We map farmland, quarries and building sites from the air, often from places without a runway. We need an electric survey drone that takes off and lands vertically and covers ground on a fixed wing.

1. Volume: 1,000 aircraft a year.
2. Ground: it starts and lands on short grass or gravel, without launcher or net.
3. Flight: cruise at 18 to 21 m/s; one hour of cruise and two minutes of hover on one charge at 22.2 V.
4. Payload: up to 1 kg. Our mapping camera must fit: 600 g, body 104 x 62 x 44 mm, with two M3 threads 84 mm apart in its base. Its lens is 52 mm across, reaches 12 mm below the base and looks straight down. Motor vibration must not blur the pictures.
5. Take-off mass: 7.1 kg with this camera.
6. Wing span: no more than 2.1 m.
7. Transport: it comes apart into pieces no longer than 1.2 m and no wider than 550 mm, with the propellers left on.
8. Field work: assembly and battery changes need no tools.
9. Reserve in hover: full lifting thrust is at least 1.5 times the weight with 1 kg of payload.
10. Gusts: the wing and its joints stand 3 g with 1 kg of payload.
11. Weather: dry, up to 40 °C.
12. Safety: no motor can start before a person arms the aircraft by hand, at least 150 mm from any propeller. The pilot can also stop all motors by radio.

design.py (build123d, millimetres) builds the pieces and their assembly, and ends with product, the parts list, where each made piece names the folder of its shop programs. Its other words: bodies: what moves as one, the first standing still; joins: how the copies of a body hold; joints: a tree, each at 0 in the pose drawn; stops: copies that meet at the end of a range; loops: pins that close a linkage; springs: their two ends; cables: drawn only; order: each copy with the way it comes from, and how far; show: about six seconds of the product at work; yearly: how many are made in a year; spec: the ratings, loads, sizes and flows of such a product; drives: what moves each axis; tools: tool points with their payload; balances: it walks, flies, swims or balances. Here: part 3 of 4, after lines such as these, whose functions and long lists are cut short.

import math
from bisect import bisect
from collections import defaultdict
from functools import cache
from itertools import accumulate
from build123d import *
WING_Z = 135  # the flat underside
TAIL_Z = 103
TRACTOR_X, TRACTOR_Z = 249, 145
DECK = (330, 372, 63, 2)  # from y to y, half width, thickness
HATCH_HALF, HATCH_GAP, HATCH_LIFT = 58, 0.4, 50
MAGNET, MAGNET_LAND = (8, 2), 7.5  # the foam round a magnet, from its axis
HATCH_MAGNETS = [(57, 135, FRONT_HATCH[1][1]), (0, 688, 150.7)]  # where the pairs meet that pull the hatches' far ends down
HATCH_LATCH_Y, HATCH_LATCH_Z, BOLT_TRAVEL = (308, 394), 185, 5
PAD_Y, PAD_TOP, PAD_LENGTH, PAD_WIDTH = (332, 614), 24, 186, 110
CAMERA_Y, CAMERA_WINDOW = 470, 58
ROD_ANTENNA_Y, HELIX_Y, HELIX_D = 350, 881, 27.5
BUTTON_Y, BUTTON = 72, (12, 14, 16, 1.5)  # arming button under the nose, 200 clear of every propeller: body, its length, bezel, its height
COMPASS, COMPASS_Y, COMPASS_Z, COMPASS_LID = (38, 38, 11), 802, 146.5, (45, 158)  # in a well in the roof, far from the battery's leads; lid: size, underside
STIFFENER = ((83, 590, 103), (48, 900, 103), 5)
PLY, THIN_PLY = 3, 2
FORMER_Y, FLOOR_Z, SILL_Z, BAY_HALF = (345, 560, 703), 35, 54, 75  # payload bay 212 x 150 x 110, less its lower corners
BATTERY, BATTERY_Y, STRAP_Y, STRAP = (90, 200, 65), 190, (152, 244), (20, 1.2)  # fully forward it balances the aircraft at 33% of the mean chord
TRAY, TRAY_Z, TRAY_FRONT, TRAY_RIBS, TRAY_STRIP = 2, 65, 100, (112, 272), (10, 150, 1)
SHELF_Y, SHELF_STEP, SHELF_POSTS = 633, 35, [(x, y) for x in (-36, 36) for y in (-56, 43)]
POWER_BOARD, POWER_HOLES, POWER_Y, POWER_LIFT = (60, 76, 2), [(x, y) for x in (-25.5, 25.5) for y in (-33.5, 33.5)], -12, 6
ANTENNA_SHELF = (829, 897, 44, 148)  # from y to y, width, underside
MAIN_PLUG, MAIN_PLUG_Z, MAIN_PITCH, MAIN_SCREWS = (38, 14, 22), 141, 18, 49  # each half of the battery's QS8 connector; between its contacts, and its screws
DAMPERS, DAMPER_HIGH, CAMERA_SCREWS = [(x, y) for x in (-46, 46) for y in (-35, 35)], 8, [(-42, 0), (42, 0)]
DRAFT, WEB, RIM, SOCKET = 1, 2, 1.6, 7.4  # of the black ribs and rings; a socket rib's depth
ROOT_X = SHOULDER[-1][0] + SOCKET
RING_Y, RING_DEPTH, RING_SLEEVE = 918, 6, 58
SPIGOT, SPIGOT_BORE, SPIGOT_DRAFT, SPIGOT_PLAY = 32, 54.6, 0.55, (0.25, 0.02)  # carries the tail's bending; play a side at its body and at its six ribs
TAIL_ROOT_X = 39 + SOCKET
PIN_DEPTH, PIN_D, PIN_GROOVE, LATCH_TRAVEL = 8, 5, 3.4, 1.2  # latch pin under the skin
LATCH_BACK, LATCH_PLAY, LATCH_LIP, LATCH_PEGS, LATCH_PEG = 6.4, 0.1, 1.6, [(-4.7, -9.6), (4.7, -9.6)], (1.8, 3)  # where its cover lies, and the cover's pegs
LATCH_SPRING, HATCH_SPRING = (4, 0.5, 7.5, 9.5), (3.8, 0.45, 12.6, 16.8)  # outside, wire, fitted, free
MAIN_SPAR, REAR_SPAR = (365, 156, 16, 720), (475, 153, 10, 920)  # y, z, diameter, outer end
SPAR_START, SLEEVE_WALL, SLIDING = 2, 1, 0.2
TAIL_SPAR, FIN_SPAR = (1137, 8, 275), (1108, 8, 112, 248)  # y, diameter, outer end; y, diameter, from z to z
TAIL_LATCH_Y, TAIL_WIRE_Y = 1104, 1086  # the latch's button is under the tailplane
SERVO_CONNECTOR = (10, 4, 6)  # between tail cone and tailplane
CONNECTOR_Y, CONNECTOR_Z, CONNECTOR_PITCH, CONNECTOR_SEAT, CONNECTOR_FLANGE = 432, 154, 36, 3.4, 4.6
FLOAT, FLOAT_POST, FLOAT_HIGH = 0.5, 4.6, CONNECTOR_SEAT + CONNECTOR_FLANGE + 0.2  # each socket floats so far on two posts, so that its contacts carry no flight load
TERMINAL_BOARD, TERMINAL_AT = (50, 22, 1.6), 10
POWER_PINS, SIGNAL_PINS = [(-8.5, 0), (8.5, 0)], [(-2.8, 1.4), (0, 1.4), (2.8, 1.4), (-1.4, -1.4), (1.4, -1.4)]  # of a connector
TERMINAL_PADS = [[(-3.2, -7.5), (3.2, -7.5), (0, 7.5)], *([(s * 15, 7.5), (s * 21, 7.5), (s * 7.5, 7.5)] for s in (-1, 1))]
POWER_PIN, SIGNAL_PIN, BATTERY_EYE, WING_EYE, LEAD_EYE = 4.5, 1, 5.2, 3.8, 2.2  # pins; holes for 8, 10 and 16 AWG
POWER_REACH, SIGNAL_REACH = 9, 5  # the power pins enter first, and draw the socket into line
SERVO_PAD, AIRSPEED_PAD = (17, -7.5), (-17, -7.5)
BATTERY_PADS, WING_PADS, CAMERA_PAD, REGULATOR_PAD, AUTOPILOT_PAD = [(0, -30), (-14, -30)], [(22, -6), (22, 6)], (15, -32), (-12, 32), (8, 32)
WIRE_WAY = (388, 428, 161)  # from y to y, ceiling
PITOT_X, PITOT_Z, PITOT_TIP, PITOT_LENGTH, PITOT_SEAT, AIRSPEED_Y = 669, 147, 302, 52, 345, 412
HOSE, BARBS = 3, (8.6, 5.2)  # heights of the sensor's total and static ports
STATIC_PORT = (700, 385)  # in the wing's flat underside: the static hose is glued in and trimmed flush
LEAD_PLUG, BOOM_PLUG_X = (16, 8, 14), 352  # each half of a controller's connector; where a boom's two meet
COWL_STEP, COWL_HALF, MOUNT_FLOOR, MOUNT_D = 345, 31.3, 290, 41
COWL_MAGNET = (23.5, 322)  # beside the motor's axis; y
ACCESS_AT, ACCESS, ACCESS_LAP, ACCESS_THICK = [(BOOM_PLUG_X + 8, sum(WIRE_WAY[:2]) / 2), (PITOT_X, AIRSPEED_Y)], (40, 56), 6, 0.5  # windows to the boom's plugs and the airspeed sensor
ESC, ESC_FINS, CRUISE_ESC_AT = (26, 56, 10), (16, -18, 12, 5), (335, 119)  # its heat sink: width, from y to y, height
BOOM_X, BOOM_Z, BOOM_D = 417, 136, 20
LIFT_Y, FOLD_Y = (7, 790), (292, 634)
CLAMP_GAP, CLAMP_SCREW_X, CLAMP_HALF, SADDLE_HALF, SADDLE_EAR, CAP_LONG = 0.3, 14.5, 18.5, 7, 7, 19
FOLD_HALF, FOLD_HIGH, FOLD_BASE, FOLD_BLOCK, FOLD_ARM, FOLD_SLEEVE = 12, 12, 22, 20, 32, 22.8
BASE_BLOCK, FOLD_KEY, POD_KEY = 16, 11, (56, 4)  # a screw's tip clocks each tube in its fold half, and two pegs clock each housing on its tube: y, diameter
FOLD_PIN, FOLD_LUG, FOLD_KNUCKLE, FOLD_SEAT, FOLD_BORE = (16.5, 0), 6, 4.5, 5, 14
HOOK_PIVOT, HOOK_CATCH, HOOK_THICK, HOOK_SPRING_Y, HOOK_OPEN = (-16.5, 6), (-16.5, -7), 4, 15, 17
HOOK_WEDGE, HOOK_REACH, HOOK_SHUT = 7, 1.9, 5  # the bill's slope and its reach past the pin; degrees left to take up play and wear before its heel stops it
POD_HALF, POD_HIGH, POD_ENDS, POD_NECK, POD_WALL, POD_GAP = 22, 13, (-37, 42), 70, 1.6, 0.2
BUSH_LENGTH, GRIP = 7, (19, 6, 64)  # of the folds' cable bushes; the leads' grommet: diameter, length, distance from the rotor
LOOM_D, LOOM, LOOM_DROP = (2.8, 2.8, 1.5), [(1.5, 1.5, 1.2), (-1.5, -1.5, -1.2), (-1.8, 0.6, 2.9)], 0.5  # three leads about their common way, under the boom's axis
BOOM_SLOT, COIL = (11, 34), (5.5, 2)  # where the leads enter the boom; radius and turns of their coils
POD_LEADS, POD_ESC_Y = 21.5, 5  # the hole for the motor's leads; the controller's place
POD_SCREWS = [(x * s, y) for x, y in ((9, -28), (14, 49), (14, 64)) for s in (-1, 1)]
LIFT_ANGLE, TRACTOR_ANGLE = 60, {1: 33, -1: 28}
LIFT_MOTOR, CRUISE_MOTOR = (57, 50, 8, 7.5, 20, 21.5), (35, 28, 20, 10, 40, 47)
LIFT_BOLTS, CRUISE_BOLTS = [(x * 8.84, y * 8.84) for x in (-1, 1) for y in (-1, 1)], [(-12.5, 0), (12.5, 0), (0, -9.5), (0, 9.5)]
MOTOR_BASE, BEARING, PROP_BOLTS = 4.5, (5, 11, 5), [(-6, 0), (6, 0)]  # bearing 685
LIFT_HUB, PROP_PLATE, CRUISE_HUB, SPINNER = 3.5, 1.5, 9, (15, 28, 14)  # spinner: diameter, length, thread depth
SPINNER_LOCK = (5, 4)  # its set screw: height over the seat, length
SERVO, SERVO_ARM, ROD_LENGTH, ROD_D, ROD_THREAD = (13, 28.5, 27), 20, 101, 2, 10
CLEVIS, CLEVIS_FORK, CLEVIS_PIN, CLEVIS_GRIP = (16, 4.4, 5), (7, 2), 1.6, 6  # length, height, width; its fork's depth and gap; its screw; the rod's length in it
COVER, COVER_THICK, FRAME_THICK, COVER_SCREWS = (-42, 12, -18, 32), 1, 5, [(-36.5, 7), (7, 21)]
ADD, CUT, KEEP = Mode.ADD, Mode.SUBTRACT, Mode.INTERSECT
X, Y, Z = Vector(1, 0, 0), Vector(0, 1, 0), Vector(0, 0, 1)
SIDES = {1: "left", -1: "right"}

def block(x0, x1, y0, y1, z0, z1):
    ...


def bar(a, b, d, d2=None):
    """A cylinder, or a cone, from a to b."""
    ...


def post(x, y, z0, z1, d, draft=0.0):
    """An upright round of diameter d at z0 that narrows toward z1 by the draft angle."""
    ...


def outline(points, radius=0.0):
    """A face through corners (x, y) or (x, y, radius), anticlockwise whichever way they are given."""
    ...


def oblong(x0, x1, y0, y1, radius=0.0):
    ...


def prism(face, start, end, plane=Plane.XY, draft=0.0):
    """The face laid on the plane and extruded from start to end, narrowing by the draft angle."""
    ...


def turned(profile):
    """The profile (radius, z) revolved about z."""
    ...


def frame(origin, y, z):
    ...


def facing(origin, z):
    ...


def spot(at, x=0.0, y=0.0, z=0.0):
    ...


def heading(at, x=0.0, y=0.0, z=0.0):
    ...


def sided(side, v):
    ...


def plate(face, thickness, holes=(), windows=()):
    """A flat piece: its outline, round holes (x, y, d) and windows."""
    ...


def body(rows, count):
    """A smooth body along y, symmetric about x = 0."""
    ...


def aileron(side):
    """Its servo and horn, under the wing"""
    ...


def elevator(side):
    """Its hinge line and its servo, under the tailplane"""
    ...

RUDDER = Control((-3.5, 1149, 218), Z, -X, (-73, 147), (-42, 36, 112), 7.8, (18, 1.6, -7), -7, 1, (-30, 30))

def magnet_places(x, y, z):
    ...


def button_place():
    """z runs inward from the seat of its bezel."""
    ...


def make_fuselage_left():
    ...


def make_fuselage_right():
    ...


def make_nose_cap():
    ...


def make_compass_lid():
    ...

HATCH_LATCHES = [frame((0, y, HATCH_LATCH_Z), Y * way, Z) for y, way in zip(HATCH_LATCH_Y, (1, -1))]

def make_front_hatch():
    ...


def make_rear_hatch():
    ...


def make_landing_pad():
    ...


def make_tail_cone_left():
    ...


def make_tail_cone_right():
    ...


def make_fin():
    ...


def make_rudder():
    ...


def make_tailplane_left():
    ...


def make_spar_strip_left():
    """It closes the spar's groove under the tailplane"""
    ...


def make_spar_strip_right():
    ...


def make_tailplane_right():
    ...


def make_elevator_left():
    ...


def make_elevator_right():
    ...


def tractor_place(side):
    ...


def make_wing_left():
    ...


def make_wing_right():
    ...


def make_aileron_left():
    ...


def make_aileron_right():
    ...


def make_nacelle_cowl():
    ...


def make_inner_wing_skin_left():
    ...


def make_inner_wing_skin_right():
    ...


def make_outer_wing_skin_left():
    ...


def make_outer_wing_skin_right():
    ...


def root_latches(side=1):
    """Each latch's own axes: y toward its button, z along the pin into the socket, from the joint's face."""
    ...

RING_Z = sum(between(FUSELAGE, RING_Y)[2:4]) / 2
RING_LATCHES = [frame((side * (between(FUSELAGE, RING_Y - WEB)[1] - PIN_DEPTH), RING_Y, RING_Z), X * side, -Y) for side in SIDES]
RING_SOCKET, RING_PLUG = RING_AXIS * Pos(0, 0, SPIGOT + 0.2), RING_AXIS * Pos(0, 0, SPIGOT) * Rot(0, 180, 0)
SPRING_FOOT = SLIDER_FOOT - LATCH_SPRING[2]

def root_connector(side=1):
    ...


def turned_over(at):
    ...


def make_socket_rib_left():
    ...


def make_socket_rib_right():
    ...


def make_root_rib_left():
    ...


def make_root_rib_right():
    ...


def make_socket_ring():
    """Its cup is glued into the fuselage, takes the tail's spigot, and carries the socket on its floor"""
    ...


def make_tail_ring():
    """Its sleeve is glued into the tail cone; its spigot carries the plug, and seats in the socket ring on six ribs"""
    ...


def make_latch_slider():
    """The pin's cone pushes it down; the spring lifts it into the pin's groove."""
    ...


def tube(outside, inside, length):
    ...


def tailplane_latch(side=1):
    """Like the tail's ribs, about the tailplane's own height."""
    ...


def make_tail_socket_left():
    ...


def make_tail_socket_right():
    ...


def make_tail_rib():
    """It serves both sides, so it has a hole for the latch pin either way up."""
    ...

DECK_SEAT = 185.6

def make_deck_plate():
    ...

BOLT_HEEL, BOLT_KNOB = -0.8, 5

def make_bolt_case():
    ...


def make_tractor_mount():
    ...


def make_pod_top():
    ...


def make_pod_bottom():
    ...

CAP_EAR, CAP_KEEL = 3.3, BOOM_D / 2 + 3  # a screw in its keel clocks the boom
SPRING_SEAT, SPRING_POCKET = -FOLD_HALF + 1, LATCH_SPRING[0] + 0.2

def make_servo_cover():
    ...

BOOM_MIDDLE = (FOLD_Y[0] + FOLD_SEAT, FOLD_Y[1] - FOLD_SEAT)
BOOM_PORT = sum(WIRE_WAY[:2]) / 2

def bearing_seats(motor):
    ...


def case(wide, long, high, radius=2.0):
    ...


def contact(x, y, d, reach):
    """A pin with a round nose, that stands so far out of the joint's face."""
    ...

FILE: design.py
def connector(plug):
    """Half of a 5 + 2 pole connector; z runs from the joint's face back through its rib."""
    with BuildPart() as half:
        add(prism(oblong(-22, 22, -6.5, 6.5, 2), CONNECTOR_SEAT, CONNECTOR_SEAT + CONNECTOR_FLANGE))
        add(prism(oblong(-12.6, 12.6, -4.4, 4.4, 2), 0.2, TERMINAL_AT))
        contacts = [(*at, POWER_PIN, POWER_REACH) for at in POWER_PINS] + [(*at, SIGNAL_PIN, SIGNAL_REACH) for at in SIGNAL_PINS]
        if plug:
            add([contact(*c) for c in contacts])
        else:
            add([post(x, y, 0, reach + 0.4, d + 0.05) for x, y, d, reach in contacts], mode=CUT)
            add([post(x, y, 0.2, 0.8, d + 1.2, 45) for x, y, d, _ in contacts], mode=CUT)  # lead-ins
        add([post(side * CONNECTOR_PITCH / 2, 0, 0, TERMINAL_AT, 3 if plug else FLOAT_POST + 2 * FLOAT) for side in SIDES], mode=CUT)
    return half.part


def lead_connector(plug):
    """Half of a keyed 2 + 2 pole connector, the live half with the sleeves; z = 0 is where the halves meet."""
    wide, high, long = LEAD_PLUG
    with BuildPart() as half:
        add(prism(outline([(-wide / 2, -high / 2), (wide / 2, -high / 2), (wide / 2, high / 2), (2 - wide / 2, high / 2), (-wide / 2, high / 2 - 2)]), 0, long if plug else -long))
        add([post(x, y, -7 - 0.3 * (not plug), 0, d) for side in SIDES for x, y, d in ((side * 4, 0, 3.5), (0, side * 2, 0.8))], mode=ADD if plug else CUT)
    return half.part


@cache
def make_pitot_tube():
    """z runs aft from its mouth. It leads the total pressure only; its mounting block stops on the seat in the wing"""
    with BuildPart() as probe:
        add(turned([(0.5, 0), (1, 0), (1.5, 1.5), (1.5, PITOT_LENGTH - 3), (1, PITOT_LENGTH - 3), (1, PITOT_LENGTH), (0.5, PITOT_LENGTH)]))
        add(block(-3, 3, -7, 2.5, PITOT_SEAT - PITOT_TIP, PITOT_LENGTH - 3))
        add(post(0, 0, 0, PITOT_LENGTH, 1), mode=CUT)
    return probe.part


@cache
def make_airspeed_sensor():
    with BuildPart() as sensor:
        add(case(20, 24, 11))
        add([bar((0, -10, z), (0, -16, z), 2) for z in BARBS])
    return sensor.part


@cache
def make_arming_button():
    d, long, bezel, high = BUTTON
    with BuildPart() as button:
        add(turned([(0, -high), (4.6, -high), (4.6, -0.5), (5, -0.5), (5, -high), (bezel / 2 - 0.8, -high), (bezel / 2, 0), (d / 2, 0), (d / 2, long), (0, long)]))
    return button.part


def servo_connector(plug):
    """Half of a 3 pole connector of 2.54 pitch; z runs from the joint's face back through its rib."""
    wide, high, long = SERVO_CONNECTOR
    with BuildPart() as half:
        add(block(-wide / 2, wide / 2, -high / 2, high / 2, 0.2, long))
        add([post(2.54 * k, 0, -5, 1, 0.8) if plug else post(2.54 * k, 0, 0, 5.5, 0.85) for k in (-1, 0, 1)], mode=ADD if plug else CUT)
    return half.part


@cache
def make_cable_grommet():
    """It is squeezed into the arm's tube, and grips each of the three leads."""
    with BuildSketch() as disc:
        Circle(GRIP[0] / 2)
    return plate(disc.face(), GRIP[1], [(x, z - LOOM_DROP, d - 0.1) for d, (x, _, z) in zip(LOOM_D, LOOM)])


AUTOPILOT_SOCKETS = (-26, -12, 2, 16)


@cache
def make_autopilot():
    with BuildPart() as unit:
        add(case(44, 84, 13, 4))
        add([block(side * 13, side * 20, y, y + 11, 9, 14) for side in SIDES for y in AUTOPILOT_SOCKETS] + [block(-16, 16, 32, 40, 5, 14)], mode=CUT)
    return unit.part


@cache
def make_camera():
    """Its lens looks down; z = 0 is the face that bears on the plate."""
    with BuildPart() as camera:
        add(case(104, 62, 44, 6))
        add(turned([(0, -10), (20, -10), (21, -12), (24, -12), (24, -4), (26, -4), (26, 0), (0, 0)]))
        add([post(x, y, 0, 7, 3) for x, y in CAMERA_SCREWS], mode=CUT)
    return camera.part


@cache
def make_damper():
    """A ball with a neck and a head at each end, which button it into both plates."""
    end = [(0, -THIN_PLY - 1.2), (2.3, -THIN_PLY - 1.2), (3.3, -THIN_PLY), (2.5, -THIN_PLY), (2.5, 0), (4.5, 0)]
    with BuildPart() as damper:
        add(turned([*end, (6.5, DAMPER_HIGH / 2, 3), *((r, DAMPER_HIGH - z) for r, z in end[::-1])]))
    return damper.part


@cache
def make_battery_strap():
    (wide, thick), half, top = STRAP, BATTERY[0] / 2, TRAY + TRAY_STRIP[2] + BATTERY[2]
    return plate(oblong(-half - thick, half + thick, -thick, top + thick, 1.7), wide, windows=[oblong(-half, half, 0, top, 0.5)])


def battery_connector(plug):
    """QS8; z = 0 is the socket's mouth. The battery's plug has the sunk sleeves; the aircraft's socket has the pins, inside its shroud."""
    wide, high, long = MAIN_PLUG
    shape = lambda w, h: outline([(-w / 2, -h / 2), (w / 2, -h / 2), (w / 2, h / 2), (3 - w / 2, h / 2), (-w / 2, h / 2 - 3)])
    pins = [side * MAIN_PITCH / 2 for side in SIDES]
    with BuildPart() as half:
        add(prism(shape(wide, high), 0, long if plug else -long))
        add(prism(shape(wide - 2.4, high - 2.4), -14 - 0.3 * (not plug), 0), mode=ADD if plug else CUT)
        add([post(x, 0, -15, -2 + 0.3 * plug, 8) for x in pins], mode=CUT if plug else ADD)
        if not plug:
            add([prism(oblong(-MAIN_SCREWS / 2 - 4, MAIN_SCREWS / 2 + 4, -5, 5, 4), -long, 4 - long), *(post(x, 0, -long - PLY - 0.5, -long, 8) for x in pins)])
            add([post(side * MAIN_SCREWS / 2, 0, -long, 0, 3) for side in SIDES], mode=CUT)
    return half.part


def antenna_jack(panel):
    """SMA bulkhead jack, 1/4-36: its hexagon bears under the panel, whose underside is z = 0."""
    with BuildPart() as jack:
        with BuildSketch():
            RegularPolygon(4, 6, major_radius=False)
        extrude(amount=-2.5)
        add([post(0, 0, 0, panel + 6, 6.35), post(0, 0, -9, 0, 4)])
    return jack.part


def antenna(profile):
    with BuildPart() as part:
        add(turned([(0, 7), (6.35 / 2, 7), (6.35 / 2, 0), *profile]))
    return part.part


# ================================================================ bought: fasteners
def screw(d, length, head, high, kind):
    r, h = d / 2, head / 2
    profile = {"cap": [(r, 0), (h, 0), (h, high - 0.3), (h - 0.3, high), (0, high)],
               "button": [(r, 0), (h, 0), (h, 0.25), (h * 0.8, high * 0.65), (h * 0.42, high), (0, high)],
               "sunk": [(r, -high), (h, 0), (0, 0)],
               "tapping": [(r, 0), (h, 0), (h, high * 0.58), (h * 0.67, high), (0, high)]}[kind]
    tip = [(0.2, -length), (r, 0.8 * d - length)] if kind == "tapping" else [(r - 0.35, -length), (r, 0.35 - length)]
    top = 0 if kind == "sunk" else high
    with BuildPart() as part:
        add(turned([(0, -length), *tip, *profile]))
        with BuildSketch(Plane.XY.offset(top)):
            if kind == "tapping":
                Rectangle(2.2, 0.6)
                Rectangle(0.6, 2.2)
            else:
                RegularPolygon(0.75 if d < 2 else 1.25 if kind == "cap" else 1, 6, major_radius=False)
        extrude(amount=-1, mode=CUT)
    return part.part


def hexagon(across, high, bore, stud=0.0):
    """A nut's body, or a spacer with a stud below and a tapped hole above."""
    with BuildPart() as part:
        with BuildSketch():
            RegularPolygon(across / 2, 6, major_radius=False)
        extrude(amount=high)
        add(post(0, 0, high - bore, high, 3), mode=CUT)
        if stud:
            add(post(0, 0, -stud, 0, 3))
    return part.part


def lock_nut():
    with BuildPart() as nut:
        add(hexagon(5.5, 2.4, 2.4))
        add(turned([(1.5, 2.4), (2.6, 2.4), (2.6, 3.6), (2.2, 4), (1.5, 4)]))
    return nut.part


def set_screw(length):
    with BuildPart() as part:
        add(turned([(0, -length), (1, -length), (1.5, 0.5 - length), (1.5, 0), (0, 0)]))
        with BuildSketch():
            RegularPolygon(0.75, 6, major_radius=False)
        extrude(amount=-1.5, mode=CUT)
    return part.part

def dowel(d, length):
    with BuildPart() as pin:
        Cylinder(d / 2, length, align=(Align.CENTER, Align.CENTER, Align.MIN))
        chamfer(pin.edges().filter_by(GeomType.CIRCLE), 0.3)
    return pin.part


# ================================================================ where each copy stands, what holds it, and in which order it goes in
PLACES, BODIES, ORDER = defaultdict(list), defaultdict(list, fuselage=[]), []
JOINS, JOINTS, STOPS, LOOPS, SPRINGS, DRIVES = [], [], [], [], [], []
HERE = Location()


class Bench:
    """A sub-assembly that is built aside."""

    def __init__(self, name, body):
        self.name, self.body, self.steps = name, body, []

    def place(self, piece, at=HERE, body=None, **joins):
        PLACES[piece].append(at)
        copy = f"{piece}-{len(PLACES[piece])}"
        BODIES[body or self.body].append(copy)
        for kind, others in joins.items():
            join(copy, others, kind)
        return copy

    def put(self, copies, way=None, travel=40, **more):
        self.steps.append({"put": copies, **({"from": list(way), "travel": travel} if way else {}), **more})

    def fit(self, piece, at=HERE, way=None, travel=40, body=None, **joins):
        copy = self.place(piece, at, body, **joins)
        self.put([copy], way, travel)
        return copy

    def screws(self, piece, places, travel=20, body=None):
        """Each goes in along its own axis; they share one direction."""
        copies = [self.place(piece, at, body) for at in places]
        self.put(copies, heading(places[0], z=1), travel)
        return copies

    def take(self, other, way, travel=60, **more):
        ORDER.append({"group": other.name, "steps": other.steps})
        self.put(["@" + other.name], way, travel, **more)


def join(copy, others, kind="glue"):
    JOINS.extend([copy, other, kind] for other in ([others] if isinstance(others, str) else others))


def joint(name, kind, on, at, axis, **more):
    JOINTS.append({"name": name, "type": kind, "on": on, "moves": name, "at": list(at), "axis": list(axis), **more})
    return name


def spring(bench, piece, foot, way, length, on, moves, enters):
    copy = bench.fit(piece, facing(foot, way), enters, 15, on)
    SPRINGS.append({"copy": copy, "from": [on, list(foot)], "to": [moves, list(foot + way * length)]})


def fit_latch(bench, name, at, rib):
    """A slider, its spring and their cover, from the back of their rib."""
    up, back = heading(at, y=1), heading(at, z=1)
    slider = bench.fit("Latch slider", at, back, 15, name)
    joint(name, "slide", bench.body, at.position, -up, range=[0, LATCH_TRAVEL])
    STOPS.append({"joint": name, "at": LATCH_TRAVEL, "between": [slider, rib]})
    spring(bench, "Latch spring", spot(at, 0, SPRING_FOOT, (WEB + LATCH_BACK) / 2), up, LATCH_SPRING[2], bench.body, name, back)
    bench.fit("Latch cover", at, back, 15, press=rib)
    return slider, list(-up * LATCH_TRAVEL)


def fit_pins(bench, latches):
    pins = [bench.fit("Latch pin", at, heading(at, z=1), 15) for at in latches]
    for at in latches:
        bench.fit("Lock nut M3", turned_over(at) * Pos(0, 0, WEB), heading(at, z=-1), 25)
    return pins


def fit_plug(bench, at):
    half = bench.fit("Connector plug", at, heading(at, z=1), 45)
    bench.screws("Connector screw", [turned_over(at) * Pos(side * CONNECTOR_PITCH / 2, 0, 0) for side in SIDES])
    return half


def fit_socket(bench, at):
    bench.fit("Connector socket", at, heading(at, z=1), 30)
    posts = [at * Pos(side * CONNECTOR_PITCH / 2, 0, FLOAT_HIGH) for side in SIDES]
    bench.screws("Washer M3", posts)
    bench.screws("Socket screw", [post_ * Pos(0, 0, 0.5) for post_ in posts])


def fit_motor(bench, kind, at, rotor, on, angle=0):
    """An outrunner comes as one unit: stator, winding, two bearings and rotor."""
    seats = [at * Pos(0, 0, z) for z in bearing_seats(LIFT_MOTOR if kind == "Lift" else CRUISE_MOTOR)]
    fixed, turning = bench.place(f"{kind} stator", at, on), bench.place(f"{kind} rotor", at * Rot(0, 0, angle), rotor)
    inside = [bench.place(f"{kind} winding", at, on)]
    inside += [bench.place(f"{kind} bearing outer ring", seat, on) for seat in seats] + [bench.place(f"{kind} bearing inner ring", seat, rotor) for seat in seats]
    bench.put([fixed, turning, *inside])
    joint(rotor, "hinge", on, at.position, heading(at, z=1))
    return [fixed, turning]


def servo_angle(control, deflection):
    """How far the servo turns for that deflection of the surface."""
    eye = control.origin + (control.eye - control.origin).rotate(Axis((0, 0, 0), control.axis), deflection)
    low, high = -70, 70
    for _ in range(30):
        middle = (low + high) / 2
        tip = control.shaft + (control.out * SERVO_ARM).rotate(Axis((0, 0, 0), control.axis), middle)
        low, high = (middle, high) if (eye - tip).length < ROD_LENGTH else (low, middle)
    return round(low, 2)


def fit_control(bench, name, control, foam, piece):
    """Hinges, surface, horn, servo, cover and pushrod."""
    c, on = control, bench.body
    hinged = -c.out * c.far
    moving = []
    for at in c.leaves:
        leaves = [bench.place("Fixed hinge leaf", at, glue=foam), bench.place("Moving hinge leaf", at, name)]
        bench.put(leaves, hinged, 20)
        moving.append(leaves[1])
    surface = bench.fit(piece, HERE, -hinged, 40, name, glue=moving)
    bench.fit("Horn", c.horn, heading(c.horn, z=1), 20, name, glue=surface)
    bench.fit("Servo frame", c.layer(COVER_THICK, FRAME_THICK), c.out, 20, glue=foam)
    servo = [bench.place("Servo case", c.servo, glue=foam), bench.place("Servo arm", frame(c.shaft, c.out, c.along), name + " servo")]
    bench.put(servo, c.out, 30)
    bench.fit("Servo cover", c.layer(0, COVER_THICK), c.out, 25)
    bench.screws("Cover screw", [facing(spot(c.layer(0, 0), x, y), c.out) for x, y in COVER_SCREWS])
    link, ends = Bench(name + " rod", name + " rod"), [frame(a, (b - a).normalized(), c.along) for a, b in ((c.tip, c.eye), (c.eye, c.tip))]
    link.fit("Pushrod", ends[0])
    for at in ends:
        link.fit("Clevis", at, heading(at, y=-1), 15)
    bench.take(link, c.out, 20)
    bench.screws("Clevis screw", [at * Pos(0, 0, CLEVIS[2] / 2) for at in ends], 10, link.body)
    joint(name, "hinge", on, c.origin, c.axis, range=list(c.throw))
    joint(name + " servo", "hinge", on, c.shaft, c.axis, range=[servo_angle(c, end) for end in c.throw])
    joint(name + " rod", "hinge", name + " servo", c.tip, c.axis)
    LOOPS.append({"between": [name + " rod", name], "at": list(c.eye), "axis": list(c.axis)})
    lever = (c.eye - c.origin).dot(c.out) / SERVO_ARM  # the servo gives 0.2 N m running, 0.33 N m stalled, and 460 degrees a second
    DRIVES.append({"joint": name, "by": servo, "rated": round(0.2 * lever, 2), "peak": round(0.33 * lever, 2), "speed": round(460 / lever)})


# ---------------------------------------------------------------- fuselage
SHELF_Z = [SILL_Z + k * (SHELF_STEP + THIN_PLY) for k in range(3)]
POWER_AT = Pos(0, SHELF_Y + POWER_Y, SILL_Z + THIN_PLY + POWER_LIFT)
AUTOPILOT_AT = Pos(0, SHELF_Y, SHELF_Z[1] + THIN_PLY + 3)
BATTERY_PLUG_AT = frame((0, FORMER_Y[0] - MAIN_PLUG[2], MAIN_PLUG_Z), Z, -Y)  # the plug stands in the front hatch's opening, with a finger's room on either side
CAMERA_Z = FLOOR_Z + THIN_PLY + DAMPER_HIGH


def across(y):
    return frame((0, y + PLY, 0), Z, -Y)


def centre_box():
    box = Bench("centre box", "fuselage")
    floor = box.fit("Bay floor", Pos(0, CAMERA_Y, FLOOR_Z))
    formers = [box.fit(piece, across(y), Y * way, glue=floor) for piece, y, way in zip(("Tray former", "Bay former"), FORMER_Y, (-1, 1))]
    sides = [box.fit("Side plate", frame((side * (BAY_HALF + PLY / 2) - PLY / 2, 0, 0), Z, X), X * side, glue=formers) for side in SIDES]
    tray = box.fit("Battery tray", Pos(0, 0, TRAY_Z), -Y, glue=formers[0])
    for side in SIDES:
        box.fit("Tray strip", Pos(side * (BATTERY[0] / 2 - 7), BATTERY_Y + 10, TRAY_Z + TRAY), Z, glue=tray)
    box.fit("Battery socket", BATTERY_PLUG_AT, -Y)
    box.screws("Button screw M3x6", [facing((side * MAIN_SCREWS / 2, FORMER_Y[0] + PLY, MAIN_PLUG_Z), Y) for side in SIDES])

    stack = Bench("avionics", "fuselage")
    shelf = stack.fit("Power shelf", Pos(0, SHELF_Y, SILL_Z), glue=formers[1])
    spots = [(x, SHELF_Y + POWER_Y + y) for x, y in POWER_HOLES]
    posts = [(x, SHELF_Y + y) for x, y in SHELF_POSTS]
    stack.screws("Board spacer", [Pos(x, y, SILL_Z + THIN_PLY) for x, y in spots])
    stack.screws("Shelf spacer", [Pos(x, y, SILL_Z + THIN_PLY) for x, y in posts])
    stack.screws("Lock nut M3", [Pos(x, y, SILL_Z) * Rot(180, 0, 0) for x, y in spots + posts])
    stack.fit("Power board", POWER_AT, Z)
    stack.screws("Button screw M3x6", [POWER_AT * Pos(x, y, POWER_BOARD[2]) for x, y in POWER_HOLES])
    stack.fit("Regulator", Pos(0, SHELF_Y + 48, SILL_Z + THIN_PLY), Z, glue=shelf)
    middle = stack.fit("Avionics shelf", Pos(0, SHELF_Y, SHELF_Z[1]), Z)
    stack.screws("Shelf spacer", [Pos(x, y, SHELF_Z[1] + THIN_PLY) for x, y in posts])
    pad = stack.fit("Damping pad", Pos(0, SHELF_Y, SHELF_Z[1] + THIN_PLY), Z, glue=middle)
    stack.fit("Autopilot", AUTOPILOT_AT, Z, glue=pad)
    top = stack.fit("Avionics shelf", Pos(0, SHELF_Y, SHELF_Z[2]), Z)
    stack.screws("Button screw M3x6", [Pos(x, y, SHELF_Z[2] + THIN_PLY) for x, y in posts])
    for piece, x, y in (("Data radio", -21, -16), ("Positioning receiver", 19, -14), ("Radio receiver", -21, 28)):
        stack.fit(piece, Pos(x, SHELF_Y + y, SHELF_Z[2] + THIN_PLY), Z, glue=top)
    box.take(stack, Y)
    aft = box.fit("Aft former", across(FORMER_Y[2]), Y, glue=shelf)

    mount = Bench("camera mount", "fuselage")
    deck = mount.fit("Camera plate", Pos(0, CAMERA_Y, CAMERA_Z))
    for x, y in DAMPERS:
        mount.fit("Damper", Pos(x, CAMERA_Y + y, FLOOR_Z + THIN_PLY), -Z, 15, snap=[deck, floor])
    box.take(mount, Z, 140)
    sleeves = [box.fit(piece, facing((WEB - ROOT_X, y, z), X), X, 260, glue=sides) for piece, (y, z, _, _) in (("Main sleeve", MAIN_SPAR), ("Rear sleeve", REAR_SPAR))]
    return box, [floor, *formers, aft, tray], sides, sleeves


def fuselage():
    main = Bench("fuselage", "fuselage")
    halves = {-1: main.fit("Fuselage right")}
    box, frames, sides, sleeves = centre_box()
    a, b, _ = STIFFENER
    stiffener = lambda side: facing(sided(side, a) + sided(side, Vector(b) - Vector(a)).normalized() * 0.5, sided(side, Vector(b) - Vector(a)))
    main.fit("Stiffener", stiffener(-1), X, glue=halves[-1])
    main.take(box, X, 140)
    roof = Bench("antenna shelf", "fuselage")
    shelf = roof.fit("Antenna shelf", Pos(0, 0, ANTENNA_SHELF[3]))
    roof.fit("Antenna jack", Pos(0, HELIX_Y, ANTENNA_SHELF[3]), -Z, glue=shelf)
    main.take(roof, X)
    left = Bench("left half", "fuselage")
    halves[1] = left.fit("Fuselage left", glue=halves[-1])
    left.fit("Stiffener", stiffener(1), -X, glue=halves[1])
    main.take(left, X, 140)
    shell = list(halves.values())
    for copy in frames + [shelf]:
        join(copy, shell)
    for side, copy in zip(SIDES, sides):
        join(copy, halves[side])
    for pairs in HATCH_MAGNETS:
        for at in magnet_places(*pairs):
            main.fit("Magnet", Pos(at - Z * MAGNET[1]), Z, 20, glue=halves[math.copysign(1, at.X)] if at.X else shell)
    main.fit("Nose cap", HERE, -Y, glue=shell)
    main.fit("Arming button", button_place(), heading(button_place(), z=-1), 25, glue=shell)
    main.fit("Satellite compass", Pos(0, COMPASS_Y, COMPASS_Z), Z, 30, glue=shell)
    main.fit("Compass lid", HERE, Z, 20, glue=shell)
    for y in PAD_Y:
        main.fit("Landing pad", Pos(0, y, 0), -Z, glue=shell)
    deck = Bench("deck", "fuselage")
    cover = deck.fit("Deck plate", glue=shell)
    deck.fit("Antenna jack", Pos(0, ROD_ANTENNA_Y, DECK_SEAT - DECK[3]), -Z, glue=cover)
    main.take(deck, Z, 30)
    sliders = {}
    for side, name in SIDES.items():
        socket = Bench(f"{name} socket", "fuselage")
        rib = socket.fit(f"Socket rib {name}", glue=[halves[side], *sleeves])
        sliders[side] = dict(fit_latch(socket, f"{name} wing latch {k + 1}", at, rib) for k, at in enumerate(root_latches(side)))
        fit_socket(socket, root_connector(side))
        main.take(socket, X * side, 30)
    socket = Bench("tail socket", "fuselage")
    hoop_ = socket.fit("Socket ring", glue=shell)
    sliders["tail"] = dict(fit_latch(socket, f"tail latch {k + 1}", at, hoop_) for k, at in enumerate(RING_LATCHES))
    fit_socket(socket, RING_SOCKET)
    main.take(socket, Y, 55)
    return main, sliders


def load_and_close(main):
    # The camera goes in behind the rear sleeve, and is screwed on through the belly
    main.put([main.place("Camera", Pos(0, CAMERA_Y, CAMERA_Z + THIN_PLY))], path=[[0, 0, 14], [0, 50, 0], [0, 0, 150]])
    main.screws("Button screw M3x6", [Pos(x, CAMERA_Y + y, CAMERA_Z) * Rot(180, 0, 0) for x, y in CAMERA_SCREWS], 40)
    battery = main.place("Battery", Pos(0, BATTERY_Y, TRAY_Z + TRAY + TRAY_STRIP[2]))
    main.put([battery], path=[[0, 26, 0], [0, 0, 150]])
    for y in STRAP_Y:
        main.put([main.place("Battery strap", frame((0, y + STRAP[0] / 2, TRAY_Z), Z, -Y), tie=battery)], in_place="tied")  # buckled, and shut by hook and loop
    # The plug is held by its sprung contacts, and pulled by hand
    main.put([main.place("Battery plug", BATTERY_PLUG_AT, press="Battery socket-1")], path=[[0, -17, 0], [0, 0, 70]])
    for end, at, pairs in zip(("Front", "Rear"), HATCH_LATCHES, HATCH_MAGNETS):
        name, forward = f"{end.lower()} hatch", heading(at, y=1)
        lid = Bench(name, name)
        foam = lid.fit(f"{end} hatch")
        for seat in magnet_places(*pairs):
            lid.fit("Magnet", Pos(seat), -Z, 25, glue=foam)
        main.take(lid, Z, HATCH_LIFT)
        bolt = main.place("Hatch bolt", at, name + " bolt")
        main.put([bolt], path=[list(-forward * BOLT_TRAVEL), [0, 0, 25]])
        spring(main, "Hatch spring", spot(at, 0, BOLT_HEEL - HATCH_SPRING[2], -3.7), forward, HATCH_SPRING[2], name, name + " bolt", Z)
        case_ = main.fit(f"{end} bolt case", at, Z, 25, name, glue=foam)
        joint(name, "slide", "fuselage", at.position, Z, range=[0, HATCH_LIFT], comes_out=True, after={name + " bolt": BOLT_TRAVEL}, holds_by=[bolt, "Deck plate-1"])
        joint(name + " bolt", "slide", name, spot(at, 0, BOLT_KNOB, -3.7), -forward, range=[0, BOLT_TRAVEL])
        STOPS.extend({"joint": name + " bolt", "at": stop, "between": [bolt, case_]} for stop in (0, BOLT_TRAVEL))
    main.fit("Rod antenna", Pos(0, ROD_ANTENNA_Y, DECK_SEAT), Z)
    main.fit("Helix antenna", Pos(0, HELIX_Y, ANTENNA_SHELF[3] + THIN_PLY), Z)


# ---------------------------------------------------------------- tail
def tail():
    cone = Bench("tail", "tail")
    halves = {-1: cone.fit("Tail cone right")}
    y, reach = TAIL_SPAR[0], TAIL_ROOT_X - WEB
    cross = cone.fit("Tail sleeve", facing((-reach, y, TAIL_Z), X), X, 60, glue=halves[-1])
    halves[1] = cone.fit("Tail cone left", HERE, X, 60, glue=[halves[-1], cross])
    shell = list(halves.values())
    front = Bench("tail ring", "tail")
    front.fit("Tail ring", glue=shell)
    pins = fit_pins(front, RING_LATCHES)
    fit_plug(front, RING_PLUG)
    cone.take(front, -Y, 30)
    fin = Bench("fin", "tail")
    foam = fin.fit("Fin", glue=shell)
    fin.fit("Fin spar", Pos(0, FIN_SPAR[0], FIN_SPAR[2]), -Z, 250, glue=[foam, *shell])
    fit_control(fin, "rudder", RUDDER, foam, "Rudder")
    cone.take(fin, Z, 50)
    for side, name in SIDES.items():
        level, plane = Pos(0, 0, TAIL_Z), f"{name} tailplane"
        latch = level * tailplane_latch(side)
        inward, outward = (frame((side * TAIL_ROOT_X, TAIL_WIRE_Y, TAIL_Z), Z, X * side * way) for way in (-1, 1))
        socket = Bench(plane + " socket", "tail")
        rib = socket.fit(f"Tail socket {name}", level, glue=[halves[side], cross])
        slider, pressed = fit_latch(socket, plane + " latch", latch, rib)
        socket.fit("Servo socket", inward, X * side, 15, glue=rib)
        cone.take(socket, X * side, 20)
        half = Bench(plane, plane)
        foam = half.fit(f"Tailplane {name}")
        half.fit("Tail spar", facing((side * SPAR_START, y, TAIL_Z), X * side), -Z, glue=foam)
        half.fit(f"Spar strip {name}", HERE, -Z, glue=foam)
        root = Bench(plane + " rib", plane)
        rib = root.fit("Tail rib", level * Rot(0, 90 - 90 * side, 0), glue=foam)
        pin, = fit_pins(root, [latch])
        root.fit("Servo plug", outward, -X * side, 15, glue=rib)
        half.take(root, -X * side, 70)
        fit_control(half, f"{name} elevator", elevator(side), foam, f"Elevator {name}")
        cone.take(half, X * side, 60, aside={slider: pressed})
        joint(plane, "slide", "tail", (side * TAIL_ROOT_X, y, TAIL_Z), X * side, range=[0, 60], comes_out=True, after={plane + " latch": LATCH_TRAVEL}, holds_by=[slider, pin])
    return cone, pins


# ---------------------------------------------------------------- booms and wings
def fold_place(side, end):
    way = Y * (2 * end - 1)
    return frame((side * BOOM_X, FOLD_Y[end], BOOM_Z), way, (X * side).cross(way))


def pod_place(side, end):
    return frame((side * BOOM_X, LIFT_Y[end], BOOM_Z), Y * (1 - 2 * end), Z)


def lift_hand(side, end):
    """1 for the rotors that turn anticlockwise seen from above: front right and rear left."""
    return side * (2 * end - 1)


def lift_name(side, end, what):
    return f"{('front', 'rear')[end]} {SIDES[side]} {what}"


def boom(side, wing):
    whole = Bench(f"{SIDES[side]} boom", wing)
    at = frame((side * BOOM_X, BOOM_MIDDLE[0], BOOM_Z), Z, Y)
    middle = whole.fit("Boom tube", at)
    whole.fit("Boom grommet", at, Z, 15, snap=middle)
    for end, length in enumerate(("Front", "Rear")):
        at, pod, hand = fold_place(side, end), pod_place(side, end), lift_hand(side, end)
        fold, hook, rotor = (lift_name(side, end, what) for what in ("fold", "hook", "rotor"))
        out, pin_way, inboard = heading(at, y=1), heading(at, z=1), heading(at, x=-1)
        motor_at = pod * Pos(0, 0, POD_HIGH)
        angle = -hand * LIFT_ANGLE
        drive = Bench(rotor + " drive", fold)
        motor = fit_motor(drive, "Lift", motor_at, rotor, fold, angle)
        top = drive.fit("Pod top", pod, -Z)
        drive.screws("Button screw M3x6", [pod * Pos(x, y, POD_HIGH - POD_WALL - 0.5) * Rot(180, 0, 0) for x, y in LIFT_BOLTS])
        lower = Bench(rotor + " controller", fold)
        bottom = lower.fit("Pod bottom", turned_over(pod))
        lower.fit("Speed controller", pod * Pos(0, POD_ESC_Y, POD_WALL + 0.5 - POD_HIGH), Z, glue=bottom)
        arm = Bench(fold, fold)
        tube_ = arm.fit(f"{length} arm tube", frame(spot(at, y=FOLD_SEAT), Z, out), clamp=[top, bottom])
        half = arm.fit("Fold arm", at, -out, glue=tube_)
        arm.screws("Key screw", [Pos(spot(at, y=FOLD_KEY) + Z * FOLD_HIGH)])
        arm.fit("Cable bush", facing(spot(at, y=0.05), out), -out, 15, glue=half)
        arm.fit("Cable grommet", frame(spot(pod, y=GRIP[2] + GRIP[1] * (out.Y * side < 0)), Z, -Y * side), out, 40, press=tube_)
        arm.take(drive, Z)
        arm.take(lower, -Z)
        arm.screws("Pod screw", [turned_over(pod) * Pos(x, y, 3) for x, y in POD_SCREWS], 30)
        base = whole.fit("Fold base", at, out, glue=middle)
        whole.screws("Key screw", [Pos(spot(at, y=-FOLD_KEY) + Z * FOLD_HIGH)])
        whole.fit("Cable bush", facing(spot(at, y=-0.05), -out), out, 15, glue=base)
        whole.fit("Hook pin", at * Pos(*HOOK_CATCH, -FOLD_LUG), pin_way, 25, press=base)
        whole.take(arm, out)
        whole.fit("Fold pin", at * Pos(*FOLD_PIN, -FOLD_HIGH), pin_way, 35, press=base)
        spring(whole, "Latch spring", spot(at, SPRING_SEAT, HOOK_SPRING_Y), inboard, LATCH_SPRING[2], fold, hook, inboard)
        lever = whole.fit("Fold hook", at * Pos(0, 0, -HOOK_THICK / 2), inboard, 20, hook)
        whole.fit("Hook pin", at * Pos(*HOOK_PIVOT, -FOLD_LUG), pin_way, 25, fold, press=half)
        parked = -hand * (90 - LIFT_ANGLE)  # the blades in line with the arm
        joint(fold, "hinge", wing, spot(at, *FOLD_PIN), -pin_way, range=[0, 90], after={hook: HOOK_OPEN, rotor: parked}, holds_by=[lever, f"Hook pin-{len(PLACES['Hook pin']) - 1}"])
        joint(hook, "hinge", fold, spot(at, *HOOK_PIVOT), -pin_way, range=[-HOOK_SHUT, HOOK_OPEN], after={fold: 45})
        STOPS.append({"joint": hook, "at": -HOOK_SHUT, "between": [lever, half]})
        STOPS.extend({"joint": fold, "at": angle, "between": [half, base]} for angle in (0, 90))
        DRIVES.append({"joint": rotor, "by": motor, "rated": 0.5, "peak": 0.75, "speed": 42000})  # 400 rpm/V gives 0.024 N m an ampere
        seat = motor_at * Rot(0, 0, angle) * Pos(0, 0, LIFT_MOTOR[5])
        whole.fit("Lift propeller " + ("anticlockwise" if hand > 0 else "clockwise"), seat, Z, body=rotor)
        whole.fit("Propeller plate", seat * Pos(0, 0, LIFT_HUB), Z, body=rotor)
        whole.screws("Button screw M3x8", [seat * Pos(x, y, LIFT_HUB + PROP_PLATE) for x, y in PROP_BOLTS], body=rotor)
    return whole, middle


BOOM_PLUG_Y, BOOM_PLUG_Z = [BOOM_PORT + way * (LEAD_PLUG[0] / 2 + 1) for way in (-1, 1)], WIRE_WAY[2] - LEAD_PLUG[1] / 2
TRACTOR_PLUG = Vector(TRACTOR_X, CRUISE_ESC_AT[0], CRUISE_ESC_AT[1] + ESC[2] - 1 + LEAD_PLUG[1] / 2)
AILERON_PLUG = Vector(aileron(1).shaft.X + COVER[0] + 2, aileron(1).shaft.Y - 5, 145)


def wing(side):
    name, body_ = SIDES[side], f"{SIDES[side]} wing"
    panel = Bench(body_, body_)
    foam = panel.fit(f"Wing {name}")
    at, tractor = tractor_place(side), f"{name} tractor"
    drive = Bench(tractor + " drive", body_)
    motor = fit_motor(drive, "Cruise", at, tractor, body_)
    drive.fit("Tractor mount", at, Y, 50, glue=foam)
    drive.screws("Button screw M3x6", [at * Pos(x, y, -2.5) * Rot(180, 0, 0) for x, y in CRUISE_BOLTS])
    panel.take(drive, -Z)
    DRIVES.append({"joint": tractor, "by": motor, "rated": 0.35, "peak": 0.5, "speed": 60000})  # 550 rpm/V gives 0.017 N m an ampere
    panel.put([panel.place("Pitot tube", frame((side * PITOT_X, PITOT_TIP, PITOT_Z), Z, Y), glue=foam)], path=[[0, PITOT_SEAT + 2 - PITOT_TIP, 0], [0, 0, -40]])
    spars, saddles = [], []
    for end, piece, spar in (("Front", "Main spar", MAIN_SPAR), ("Rear", "Rear spar", REAR_SPAR)):
        y, z, _, tip = spar
        beam = Bench(f"{name} {piece.lower()}", body_)
        spars.append(beam.fit(piece, facing((side * SPAR_START, y, z), X * side), glue=foam))
        saddles.append(beam.fit(f"{end} saddle", frame((side * BOOM_X, y, BOOM_Z), Z, Y), X * side, tip - BOOM_X + 30, glue=[spars[-1], foam]))
        panel.take(beam, -Z)
    root = Bench(f"{name} root rib", body_)
    root.fit(f"Root rib {name}", glue=[foam, *spars])
    pins = fit_pins(root, root_latches(side))
    at = turned_over(root_connector(side))
    # The harness and its sockets are soldered to the terminal on the bench, and laid into the open wing
    root.fit("Wing terminal", at * Pos(0, 0, TERMINAL_AT), X * side, solder=fit_plug(root, at))
    panel.take(root, -X * side, 160)
    boom_plugs = [frame((side * BOOM_PLUG_X, y, BOOM_PLUG_Z), -Z, X * side) for y in BOOM_PLUG_Y]
    sockets = [panel.fit("Lead socket", at, -Z, glue=foam) for at in boom_plugs]
    pair = Bench(f"{name} aileron plug", body_)
    inward, outward = (frame(sided(side, AILERON_PLUG), Z, X * side * way) for way in (-1, 1))
    pair.fit("Servo socket", inward, glue=foam)
    pair.fit("Servo plug", outward, X * side, 15, glue=foam)
    panel.take(pair, -Z)
    inner, outer = (panel.fit(f"{part} wing skin {name}", HERE, -Z, glue=foam) for part in ("Inner", "Outer"))
    plug_cover, sensor_cover = (Pos(side * x, y, WING_Z - ACCESS_THICK) for x, y in ACCESS_AT)
    sensor = Bench(f"{name} airspeed sensor", body_)
    cover = sensor.fit("Access cover", sensor_cover, glue=outer)
    sensor.fit("Airspeed sensor", sensor_cover * Pos(0, 0, ACCESS_THICK), Z, glue=cover)
    panel.take(sensor, -Z)
    cowl = Bench(f"{name} cowl", body_)  # it pulls off, to reach the controller and the motor's screws
    shell = cowl.fit("Nacelle cowl", Pos(side * TRACTOR_X, 0, 0))
    for seat in magnet_places(*COWL_MAGNET, TRACTOR_Z):
        upper = panel.fit("Magnet", Pos(seat + X * side * TRACTOR_X), -Z, 15, glue=foam)
        cowl.fit("Magnet", Pos(seat + X * side * TRACTOR_X - Z * MAGNET[1]), Z, 15, glue=shell, magnet=upper)
    controller = cowl.fit("Speed controller", Pos(side * TRACTOR_X, *CRUISE_ESC_AT), Z, glue=shell)
    at = frame(sided(side, TRACTOR_PLUG), Z, -Y)
    plug = cowl.fit("Lead plug", at, Z, solder=controller)
    cowl.put([cowl.place("Lead socket", at, press=plug)], path=[[0, 8, 0], [0, 0, 40]])
    panel.take(cowl, -Z)
    fit_control(panel, f"{name} aileron", aileron(side), foam, f"Aileron {name}")
    whole, middle = boom(side, body_)
    panel.take(whole, -Z, 80)
    for (y, *_), saddle_ in zip((MAIN_SPAR, REAR_SPAR), saddles):
        join(middle, [saddle_, panel.fit("Boom cap", frame((side * BOOM_X, y, BOOM_Z), Z, Y), -Z)], "clamp")
        panel.screws("Cap screw M3x10", [facing((side * BOOM_X + x, y, BOOM_Z - CAP_EAR), -Z) for x in (-CLAMP_SCREW_X, CLAMP_SCREW_X)])
        panel.screws("Key screw", [facing((side * BOOM_X, y, BOOM_Z - CAP_KEEL), -Z)])
    for at, socket in zip(boom_plugs, sockets):
        panel.put([panel.place("Lead plug", at, press=socket)], path=[[side * 8, 0, 0], [0, 0, -40]])
    panel.fit("Access cover", plug_cover, -Z, glue=inner)
    seat = tractor_place(side) * Pos(0, 0, CRUISE_MOTOR[5]) * Rot(0, 0, 90 - side * TRACTOR_ANGLE[side])
    panel.fit("Cruise propeller " + ("anticlockwise" if side > 0 else "clockwise"), seat, -Y, body=tractor)
    nut = seat * Pos(0, 0, CRUISE_HUB)
    panel.fit("Spinner nut", nut, -Y, body=tractor)
    panel.screws("Set screw", [facing(spot(nut, 0, 3 + SPINNER_LOCK[1], SPINNER_LOCK[0]), heading(nut, y=1))], 10, tractor)
    return panel, pins


def aircraft():
    main, sliders = fuselage()
    for key, (part, pins), way, at, latch in ((1, wing(1), X, (ROOT_X, *MAIN_SPAR[:2]), "left wing"), (-1, wing(-1), -X, (-ROOT_X, *MAIN_SPAR[:2]), "right wing"),
                                              ("tail", tail(), Y, (0, RING_Y, RING_Z), "tail")):
        out = SPIGOT + POWER_REACH + 9 if key == "tail" else 140
        main.take(part, way, out, aside=sliders[key])
        joint(part.body, "slide", "fuselage", at, way, range=[0, out], comes_out=True, after={f"{latch} latch {k}": LATCH_TRAVEL for k in (1, 2)},
              holds_by=[next(iter(sliders[key])), pins[0]])
    load_and_close(main)
    ORDER.extend(main.steps)


aircraft()


# ================================================================ wiring
CABLES = []
RED, DARK, GREY, BROWN = "#c02020 plastic", "black rubber", "#909090 plastic", "#a06020 plastic"


def lead(d, finish, body, *corners, side=1):
    """A cable through corners, rounded to four diameters where its legs allow; a name among them is the body that carries it from there on."""
    points, bodies = [], []
    for corner in corners:
        if isinstance(corner, str):
            body = corner
        else:
            points.append(sided(side, corner))
            bodies.append(body)
    legs = [b - a for a, b in zip(points, points[1:])]
    turns = [0, *(math.tan(math.radians(a.get_angle(b)) / 2) for a, b in zip(legs, legs[1:])), 0]
    through = [(bodies[0], points[0], legs[0])]
    for k in range(1, len(legs)):
        if turns[k] < 0.01:
            through.append((bodies[k], points[k], legs[k]))
        else:
            radius = min(max(4 * d, 3 / turns[k]), *(0.98 * legs[j].length / (turns[j] + turns[j + 1]) for j in (k - 1, k)))
            through += [(bodies[k], points[k] + leg.normalized() * (way * radius * turns[k]), leg) for way, leg in ((-1, legs[k - 1]), (1, legs[k]))]
    through.append((bodies[-1], points[-1], legs[-1]))
    CABLES.append({"d": d, "finish": finish, "through": [[on, [round(v, 2) for v in at], [round(v, 3) for v in way.normalized()]] for on, at, way in through]})


def on_power_board(pad, z=POWER_AT.position.Z + POWER_BOARD[2]):
    return Vector(pad[0], POWER_AT.position.Y + pad[1], z)


def wire_fuselage():
    body, duct = "fuselage", BAY_HALF + PLY + 3.4
    plug_y, z = BATTERY_PLUG_AT.position.Y - MAIN_PLUG[2], MAIN_PLUG_Z
    for colour, up, pad in zip((RED, DARK), (1, -1), BATTERY_PADS):
        x, level, over = -up * MAIN_PITCH / 2, 103 + 3.3 * up, on_power_board(pad, 84 + 3.3 * up) - X * 4
        lead(6.3, colour, body, (x, BATTERY_Y, TRAY_Z + TRAY + TRAY_STRIP[2] + BATTERY[2]), (x, BATTERY_Y + 30, z), (x, plug_y, z))
        lead(6.3, colour, body, (x, FORMER_Y[0] + PLY + 0.5, z), (x, 369 - up, z), (-duct, 369 - up, level), (-duct, over.Y, level), (-45, over.Y, over.Z), over, on_power_board(pad))
    floor, above = AUTOPILOT_AT.position.Z + 9, AUTOPILOT_AT.position.Z + 20
    sockets = [SHELF_Y + y + 5.5 for y in AUTOPILOT_SOCKETS]

    def from_socket(k, z=above):
        return (16.5, sockets[k], floor), (16.5, sockets[k], z)

    for side in SIDES:
        back = ROOT_X - TERMINAL_AT
        for colour, pad, (pin, _), level in zip((RED, DARK), WING_PADS, POWER_PINS[::side], (112.5, 121.5)[::side]):
            over, y = on_power_board(pad, 80), CONNECTOR_Y + pin
            lead(5.2, colour, body, on_power_board(pad), over, (56, over.Y, over.Z), (duct - 7, over.Y - 20, level), (duct, 576, level),
                 (duct, y, level), (duct, y, CONNECTOR_Z), (back, y, CONNECTOR_Z), side=side)
        lead(3.2, GREY, body, *from_socket(0, 117), (duct, 590, 117), (duct, CONNECTOR_Y, 117), (duct, CONNECTOR_Y, CONNECTOR_Z), (back, CONNECTOR_Y, CONNECTOR_Z), side=side)
        top = SHELF_Z[2] + THIN_PLY + 4.5
        lead(2, GREY, body, *from_socket(1), (47, sockets[1], above), (47, sockets[1], top), (36, sockets[1], top), side=side)
    lead(2, GREY, body, *from_socket(2), (47, sockets[2], above), (47, SHELF_Y + 28, top), (30, SHELF_Y + 28, top), side=-1)
    button = [spot(button_place(), z=BUTTON[1] + more) for more in (12, 0)]
    lead(2, GREY, body, *from_socket(2), (47, sockets[2], above), (60, 606, 104), (duct, 576, 104), (duct, 318, 104), (52, 260, 100), (50, 82, 100), *button)
    over = on_power_board(AUTOPILOT_PAD, 80)
    lead(2.8, GREY, body, on_power_board(AUTOPILOT_PAD), over, (51, over.Y, over.Z), (51, sockets[3], above), *from_socket(3)[::-1])
    lead(2, GREY, body, *from_socket(3), (10, 735, above), (0, 762, COMPASS_Z + 3.5), (0, COMPASS_Y - COMPASS[1] / 2, COMPASS_Z + 3.5), side=-1)
    over, rail = on_power_board(REGULATOR_PAD, 80), Vector(0, SHELF_Y + 36, floor - 4)
    lead(2.8, RED, body, on_power_board(REGULATOR_PAD), over, over + Y * 24, over + Vector(0, 24, -11))
    lead(2.8, RED, body, (27, rail.Y + 1.5, 63), (52, rail.Y + 1.5, 63), (52, rail.Y, above), (10, rail.Y, above), rail + X * 10)
    lead(3.2, GREY, body, rail, (0, rail.Y, above), (0, 820, above), (0, 855, RING_Z), spot(RING_SOCKET, z=TERMINAL_AT))
    over, camera = on_power_board(CAMERA_PAD, 78), CAMERA_Y + 31
    lead(2.5, RED, body, on_power_board(CAMERA_PAD), over, (over.X, 540, 78), (over.X + 10, 522, 70), (over.X + 10, camera, 70))
    lead(2, GREY, body, (0, SHELF_Y - 42, 101), (0, 545, 101), (5, 522, 75), (5, camera, 75))
    jack = Vector(0, ROD_ANTENNA_Y + 0.8, DECK_SEAT - DECK[3] - 9)
    lead(2, BROWN, body, (-21, SHELF_Y - 42, 134), (-21, 553, 134), (70, 553, 134), (70, 520, 142), (70, 375, 142), (45, jack.Y, 150), (0, jack.Y, 156), jack)
    lead(2, BROWN, body, (31, SHELF_Y + 14, 132), (31, 730, 132), (0, 850, 124), (0, HELIX_Y, 124), (0, HELIX_Y, ANTENNA_SHELF[3] - 9))


def wire_tail():
    start, y = spot(RING_PLUG, z=TERMINAL_AT + 2.5).Y, RUDDER.shaft.Y - 4
    lead(2, BROWN, "tail", (0, start, RING_Z + 2.4), (0, y, RING_Z + 2.4), (0, y, RUDDER.shaft.Z - SERVO[2] - 3.5))
    shaft = elevator(1).shaft
    for side in SIDES:
        lead(2, BROWN, "tail", (1.4, start, RING_Z - 1.4), (1.4, TAIL_WIRE_Y, TAIL_Z), (TAIL_ROOT_X - SERVO_CONNECTOR[2], TAIL_WIRE_Y, TAIL_Z), side=side)
        lead(2, BROWN, f"{SIDES[side]} tailplane", (TAIL_ROOT_X + SERVO_CONNECTOR[2], TAIL_WIRE_Y, TAIL_Z), (62, TAIL_WIRE_Y, TAIL_Z), (74, shaft.Y - 2, TAIL_Z),
             (shaft.X - SERVO[2] - 3.5, shaft.Y - 2, TAIL_Z), side=side)


def coil(y0, y1, shift):
    """Corners of a lead's coiled stretch inside the boom: it pays out as the arm folds, and draws the lead back."""
    (radius, turns), start, points = COIL, Vector(shift.X, 0, shift.Z - LOOM_DROP), []
    for k in range(8 * turns + 1):
        share = k / (8 * turns)
        swell = min(3.5 * share, 3.5 * (1 - share), 1)
        out = start.normalized() * (start.length + (radius - start.length) * swell)
        points.append(Vector(BOOM_X, y0 + (y1 - y0) * share, BOOM_Z) + out.rotate(Axis.Y, 360 * turns * share))
    return points

def wire_wing(side):
    body, face = f"{SIDES[side]} wing", ROOT_X + TERMINAL_AT + TERMINAL_BOARD[2]

    def from_terminal(pad):
        return [Vector(x, CONNECTOR_Y + side * pad[0], CONNECTOR_Z + pad[1]) for x in (face, face + 16)]

    cores = list(zip(LOOM_D, (RED, DARK, GREY), map(Vector, LOOM), (4, -4, 0)))  # plus, minus and the bus pair: their places in the loom and in a plug
    for (d, colour, shift, pole), pad in zip(cores, TERMINAL_PADS[0]):
        socket = TRACTOR_PLUG + Vector(pole, LEAD_PLUG[2], 0)
        lead(d, colour, body, *from_terminal(pad), Vector(195, 394, 143) + shift, Vector(socket.X, 394, 143) + Z * shift.Z, socket + Vector(0, 25, 10), socket + Y * 8, socket, side=side)
    esc_y, esc_z = CRUISE_ESC_AT[0], CRUISE_ESC_AT[1] + ESC[2] - 1
    for dx, dz in ((-1.5, -0.8), (1.5, -0.8), (0, 1.7)):
        x, y, z = TRACTOR_X + 9 + dx, esc_y - 22 + dz, TRACTOR_Z + 9 + dz
        lead(2.8, DARK, body, (x, y, esc_z), (x, y, z), (x, MOUNT_FLOOR - CRUISE_MOTOR[3] + 2.5, z), side=side)
    for end, way in enumerate((-1, 1)):
        fold, y, rotor, split = lift_name(side, end, "fold"), BOOM_PORT + 7 * way, LIFT_Y[end], FOLD_Y[end]
        for (d, colour, shift, pole), pad, (x, back, low) in zip(cores, TERMINAL_PADS[1 + (side * way > 0)], ((4, 33, 5), (-4, 33, 5), (0, 19, 4))):
            socket, plug = (Vector(BOOM_PLUG_X + reach, BOOM_PLUG_Y[end] + pole, BOOM_PLUG_Z) for reach in (-LEAD_PLUG[2], LEAD_PLUG[2]))
            lead(d, colour, body, *from_terminal(pad), (195, socket.Y, socket.Z), socket, side=side)
            down = [Vector(BOOM_X, y, z) + shift for z in (BOOM_PLUG_Z - 1, BOOM_Z - LOOM_DROP)]
            lead(d, colour, body, plug, plug + X * 12, *down, *coil(split - 86 * way, split - 14 * way, shift), fold,
                 *coil(split + 14 * way, split + 80 * way, shift), Vector(BOOM_X, rotor - 50 * way, BOOM_Z - LOOM_DROP) + shift,
                 (BOOM_X + x, rotor - back * way, BOOM_Z - low), side=side)
        pod = pod_place(1, end)
        for x in (-2.9, 0, 2.9):
            lead(2.8, DARK, fold, *(spot(pod, x, *at) for at in ((-17, -1.9), (-17, 8.2), (POD_LEADS, 8.2), (POD_LEADS, POD_HIGH + LIFT_MOTOR[3] - 1.6))), side=side)
    shaft, level = aileron(1).shaft, BOOM_Z + BOOM_D / 2 + 2.5
    lead(2, BROWN, body, *from_terminal(SERVO_PAD), (195, 424, level), (525, 424, level), AILERON_PLUG - X * 28, AILERON_PLUG - X * SERVO_CONNECTOR[2], side=side)
    lead(2, BROWN, body, AILERON_PLUG + X * SERVO_CONNECTOR[2], (shaft.X - SERVO[2] - 3.5, AILERON_PLUG.Y, AILERON_PLUG.Z), side=side)
    lead(2, GREY, body, *from_terminal(AIRSPEED_PAD), (200, 391, level), (630, 391, level), (651, 392, 143), (651, AIRSPEED_Y - 6, 143), (PITOT_X - 10, AIRSPEED_Y - 6, 143), side=side)
    nipple, (total, static) = Vector(PITOT_X, PITOT_TIP + PITOT_LENGTH, PITOT_Z), (Vector(PITOT_X, AIRSPEED_Y - 16, WING_Z + z) for z in BARBS)
    lead(HOSE, "clear", body, nipple, nipple + Y * 3, (PITOT_X, nipple.Y + 14, total.Z), total, side=side)
    lead(HOSE, "clear", body, static, (PITOT_X, STATIC_PORT[1], static.Z), (*STATIC_PORT, WING_Z + 4 * HOSE), (*STATIC_PORT, WING_Z), side=side)


wire_fuselage()
wire_tail()
for wing_side in SIDES:
    wire_wing(wing_side)


def copies(piece, shape):
    return [at * shape for at in PLACES[piece]]


if __name__ == "__main__":
    bearing_outer, bearing_inner = tube(BEARING[1], 7.2, BEARING[2]), tube(6.9, BEARING[0], BEARING[2])
    assembly = Compound(children=[
        *copies("Fuselage left", make_fuselage_left()),  # Fuselage left
        *copies("Fuselage right", make_fuselage_right()),  # Fuselage right
        *copies("Nose cap", make_nose_cap()),  # Nose cap
        *copies("Compass lid", make_compass_lid()),  # Compass lid
        *copies("Front hatch", make_front_hatch()),  # Front hatch
        *copies("Rear hatch", make_rear_hatch()),  # Rear hatch
        *copies("Tail cone left", make_tail_cone_left()),  # Tail cone left
        *copies("Tail cone right", make_tail_cone_right()),  # Tail cone right
        *copies("Fin", make_fin()),  # Fin
        *copies("Rudder", make_rudder()),  # Rudder
        *copies("Tailplane left", make_tailplane_left()),  # Tailplane left
        *copies("Tailplane right", make_tailplane_right()),  # Tailplane right
        *copies("Spar strip left", make_spar_strip_left()),  # Spar strip left
        *copies("Spar strip right", make_spar_strip_right()),  # Spar strip right
        *copies("Elevator left", make_elevator_left()),  # Elevator left
        *copies("Elevator right", make_elevator_right()),  # Elevator right
        *copies("Wing left", make_wing_left()),  # Wing left
        *copies("Wing right", make_wing_right()),  # Wing right
        *copies("Aileron left", make_aileron_left()),  # Aileron left
        *copies("Aileron right", make_aileron_right()),  # Aileron right
        *copies("Nacelle cowl", make_nacelle_cowl()),  # Nacelle cowl
        *copies("Inner wing skin left", make_inner_wing_skin_left()),  # Inner wing skin left
        *copies("Inner wing skin right", make_inner_wing_skin_right()),  # Inner wing skin right
        *copies("Outer wing skin left", make_outer_wing_skin_left()),  # Outer wing skin left
        *copies("Outer wing skin right", make_outer_wing_skin_right()),  # Outer wing skin right
        *copies("Landing pad", make_landing_pad()),  # Landing pad
        *copies("Socket rib left", make_socket_rib_left()),  # Socket rib left
        *copies("Socket rib right", make_socket_rib_right()),  # Socket rib right
        *copies("Root rib left", make_root_rib_left()),  # Root rib left
        *copies("Root rib right", make_root_rib_right()),  # Root rib right
        *copies("Socket ring", make_socket_ring()),  # Socket ring
        *copies("Tail ring", make_tail_ring()),  # Tail ring
        *copies("Tail rib", make_tail_rib()),  # Tail rib
        *copies("Tail socket left", make_tail_socket_left()),  # Tail socket left
        *copies("Tail socket right", make_tail_socket_right()),  # Tail socket right
        *copies("Pod top", make_pod_top()),  # Pod top
        *copies("Pod bottom", make_pod_bottom()),  # Pod bottom
        *copies("Tractor mount", make_tractor_mount()),  # Tractor mount
        *copies("Deck plate", make_deck_plate()),  # Deck plate
        *copies("Servo cover", make_servo_cover()),  # Servo cover
        *copies("Front bolt case", make_bolt_case()),  # Front bolt case
        *copies("Rear bolt case", make_bolt_case()),  # Rear bolt case
        *copies("Latch slider", make_latch_slider()),  # Latch slider
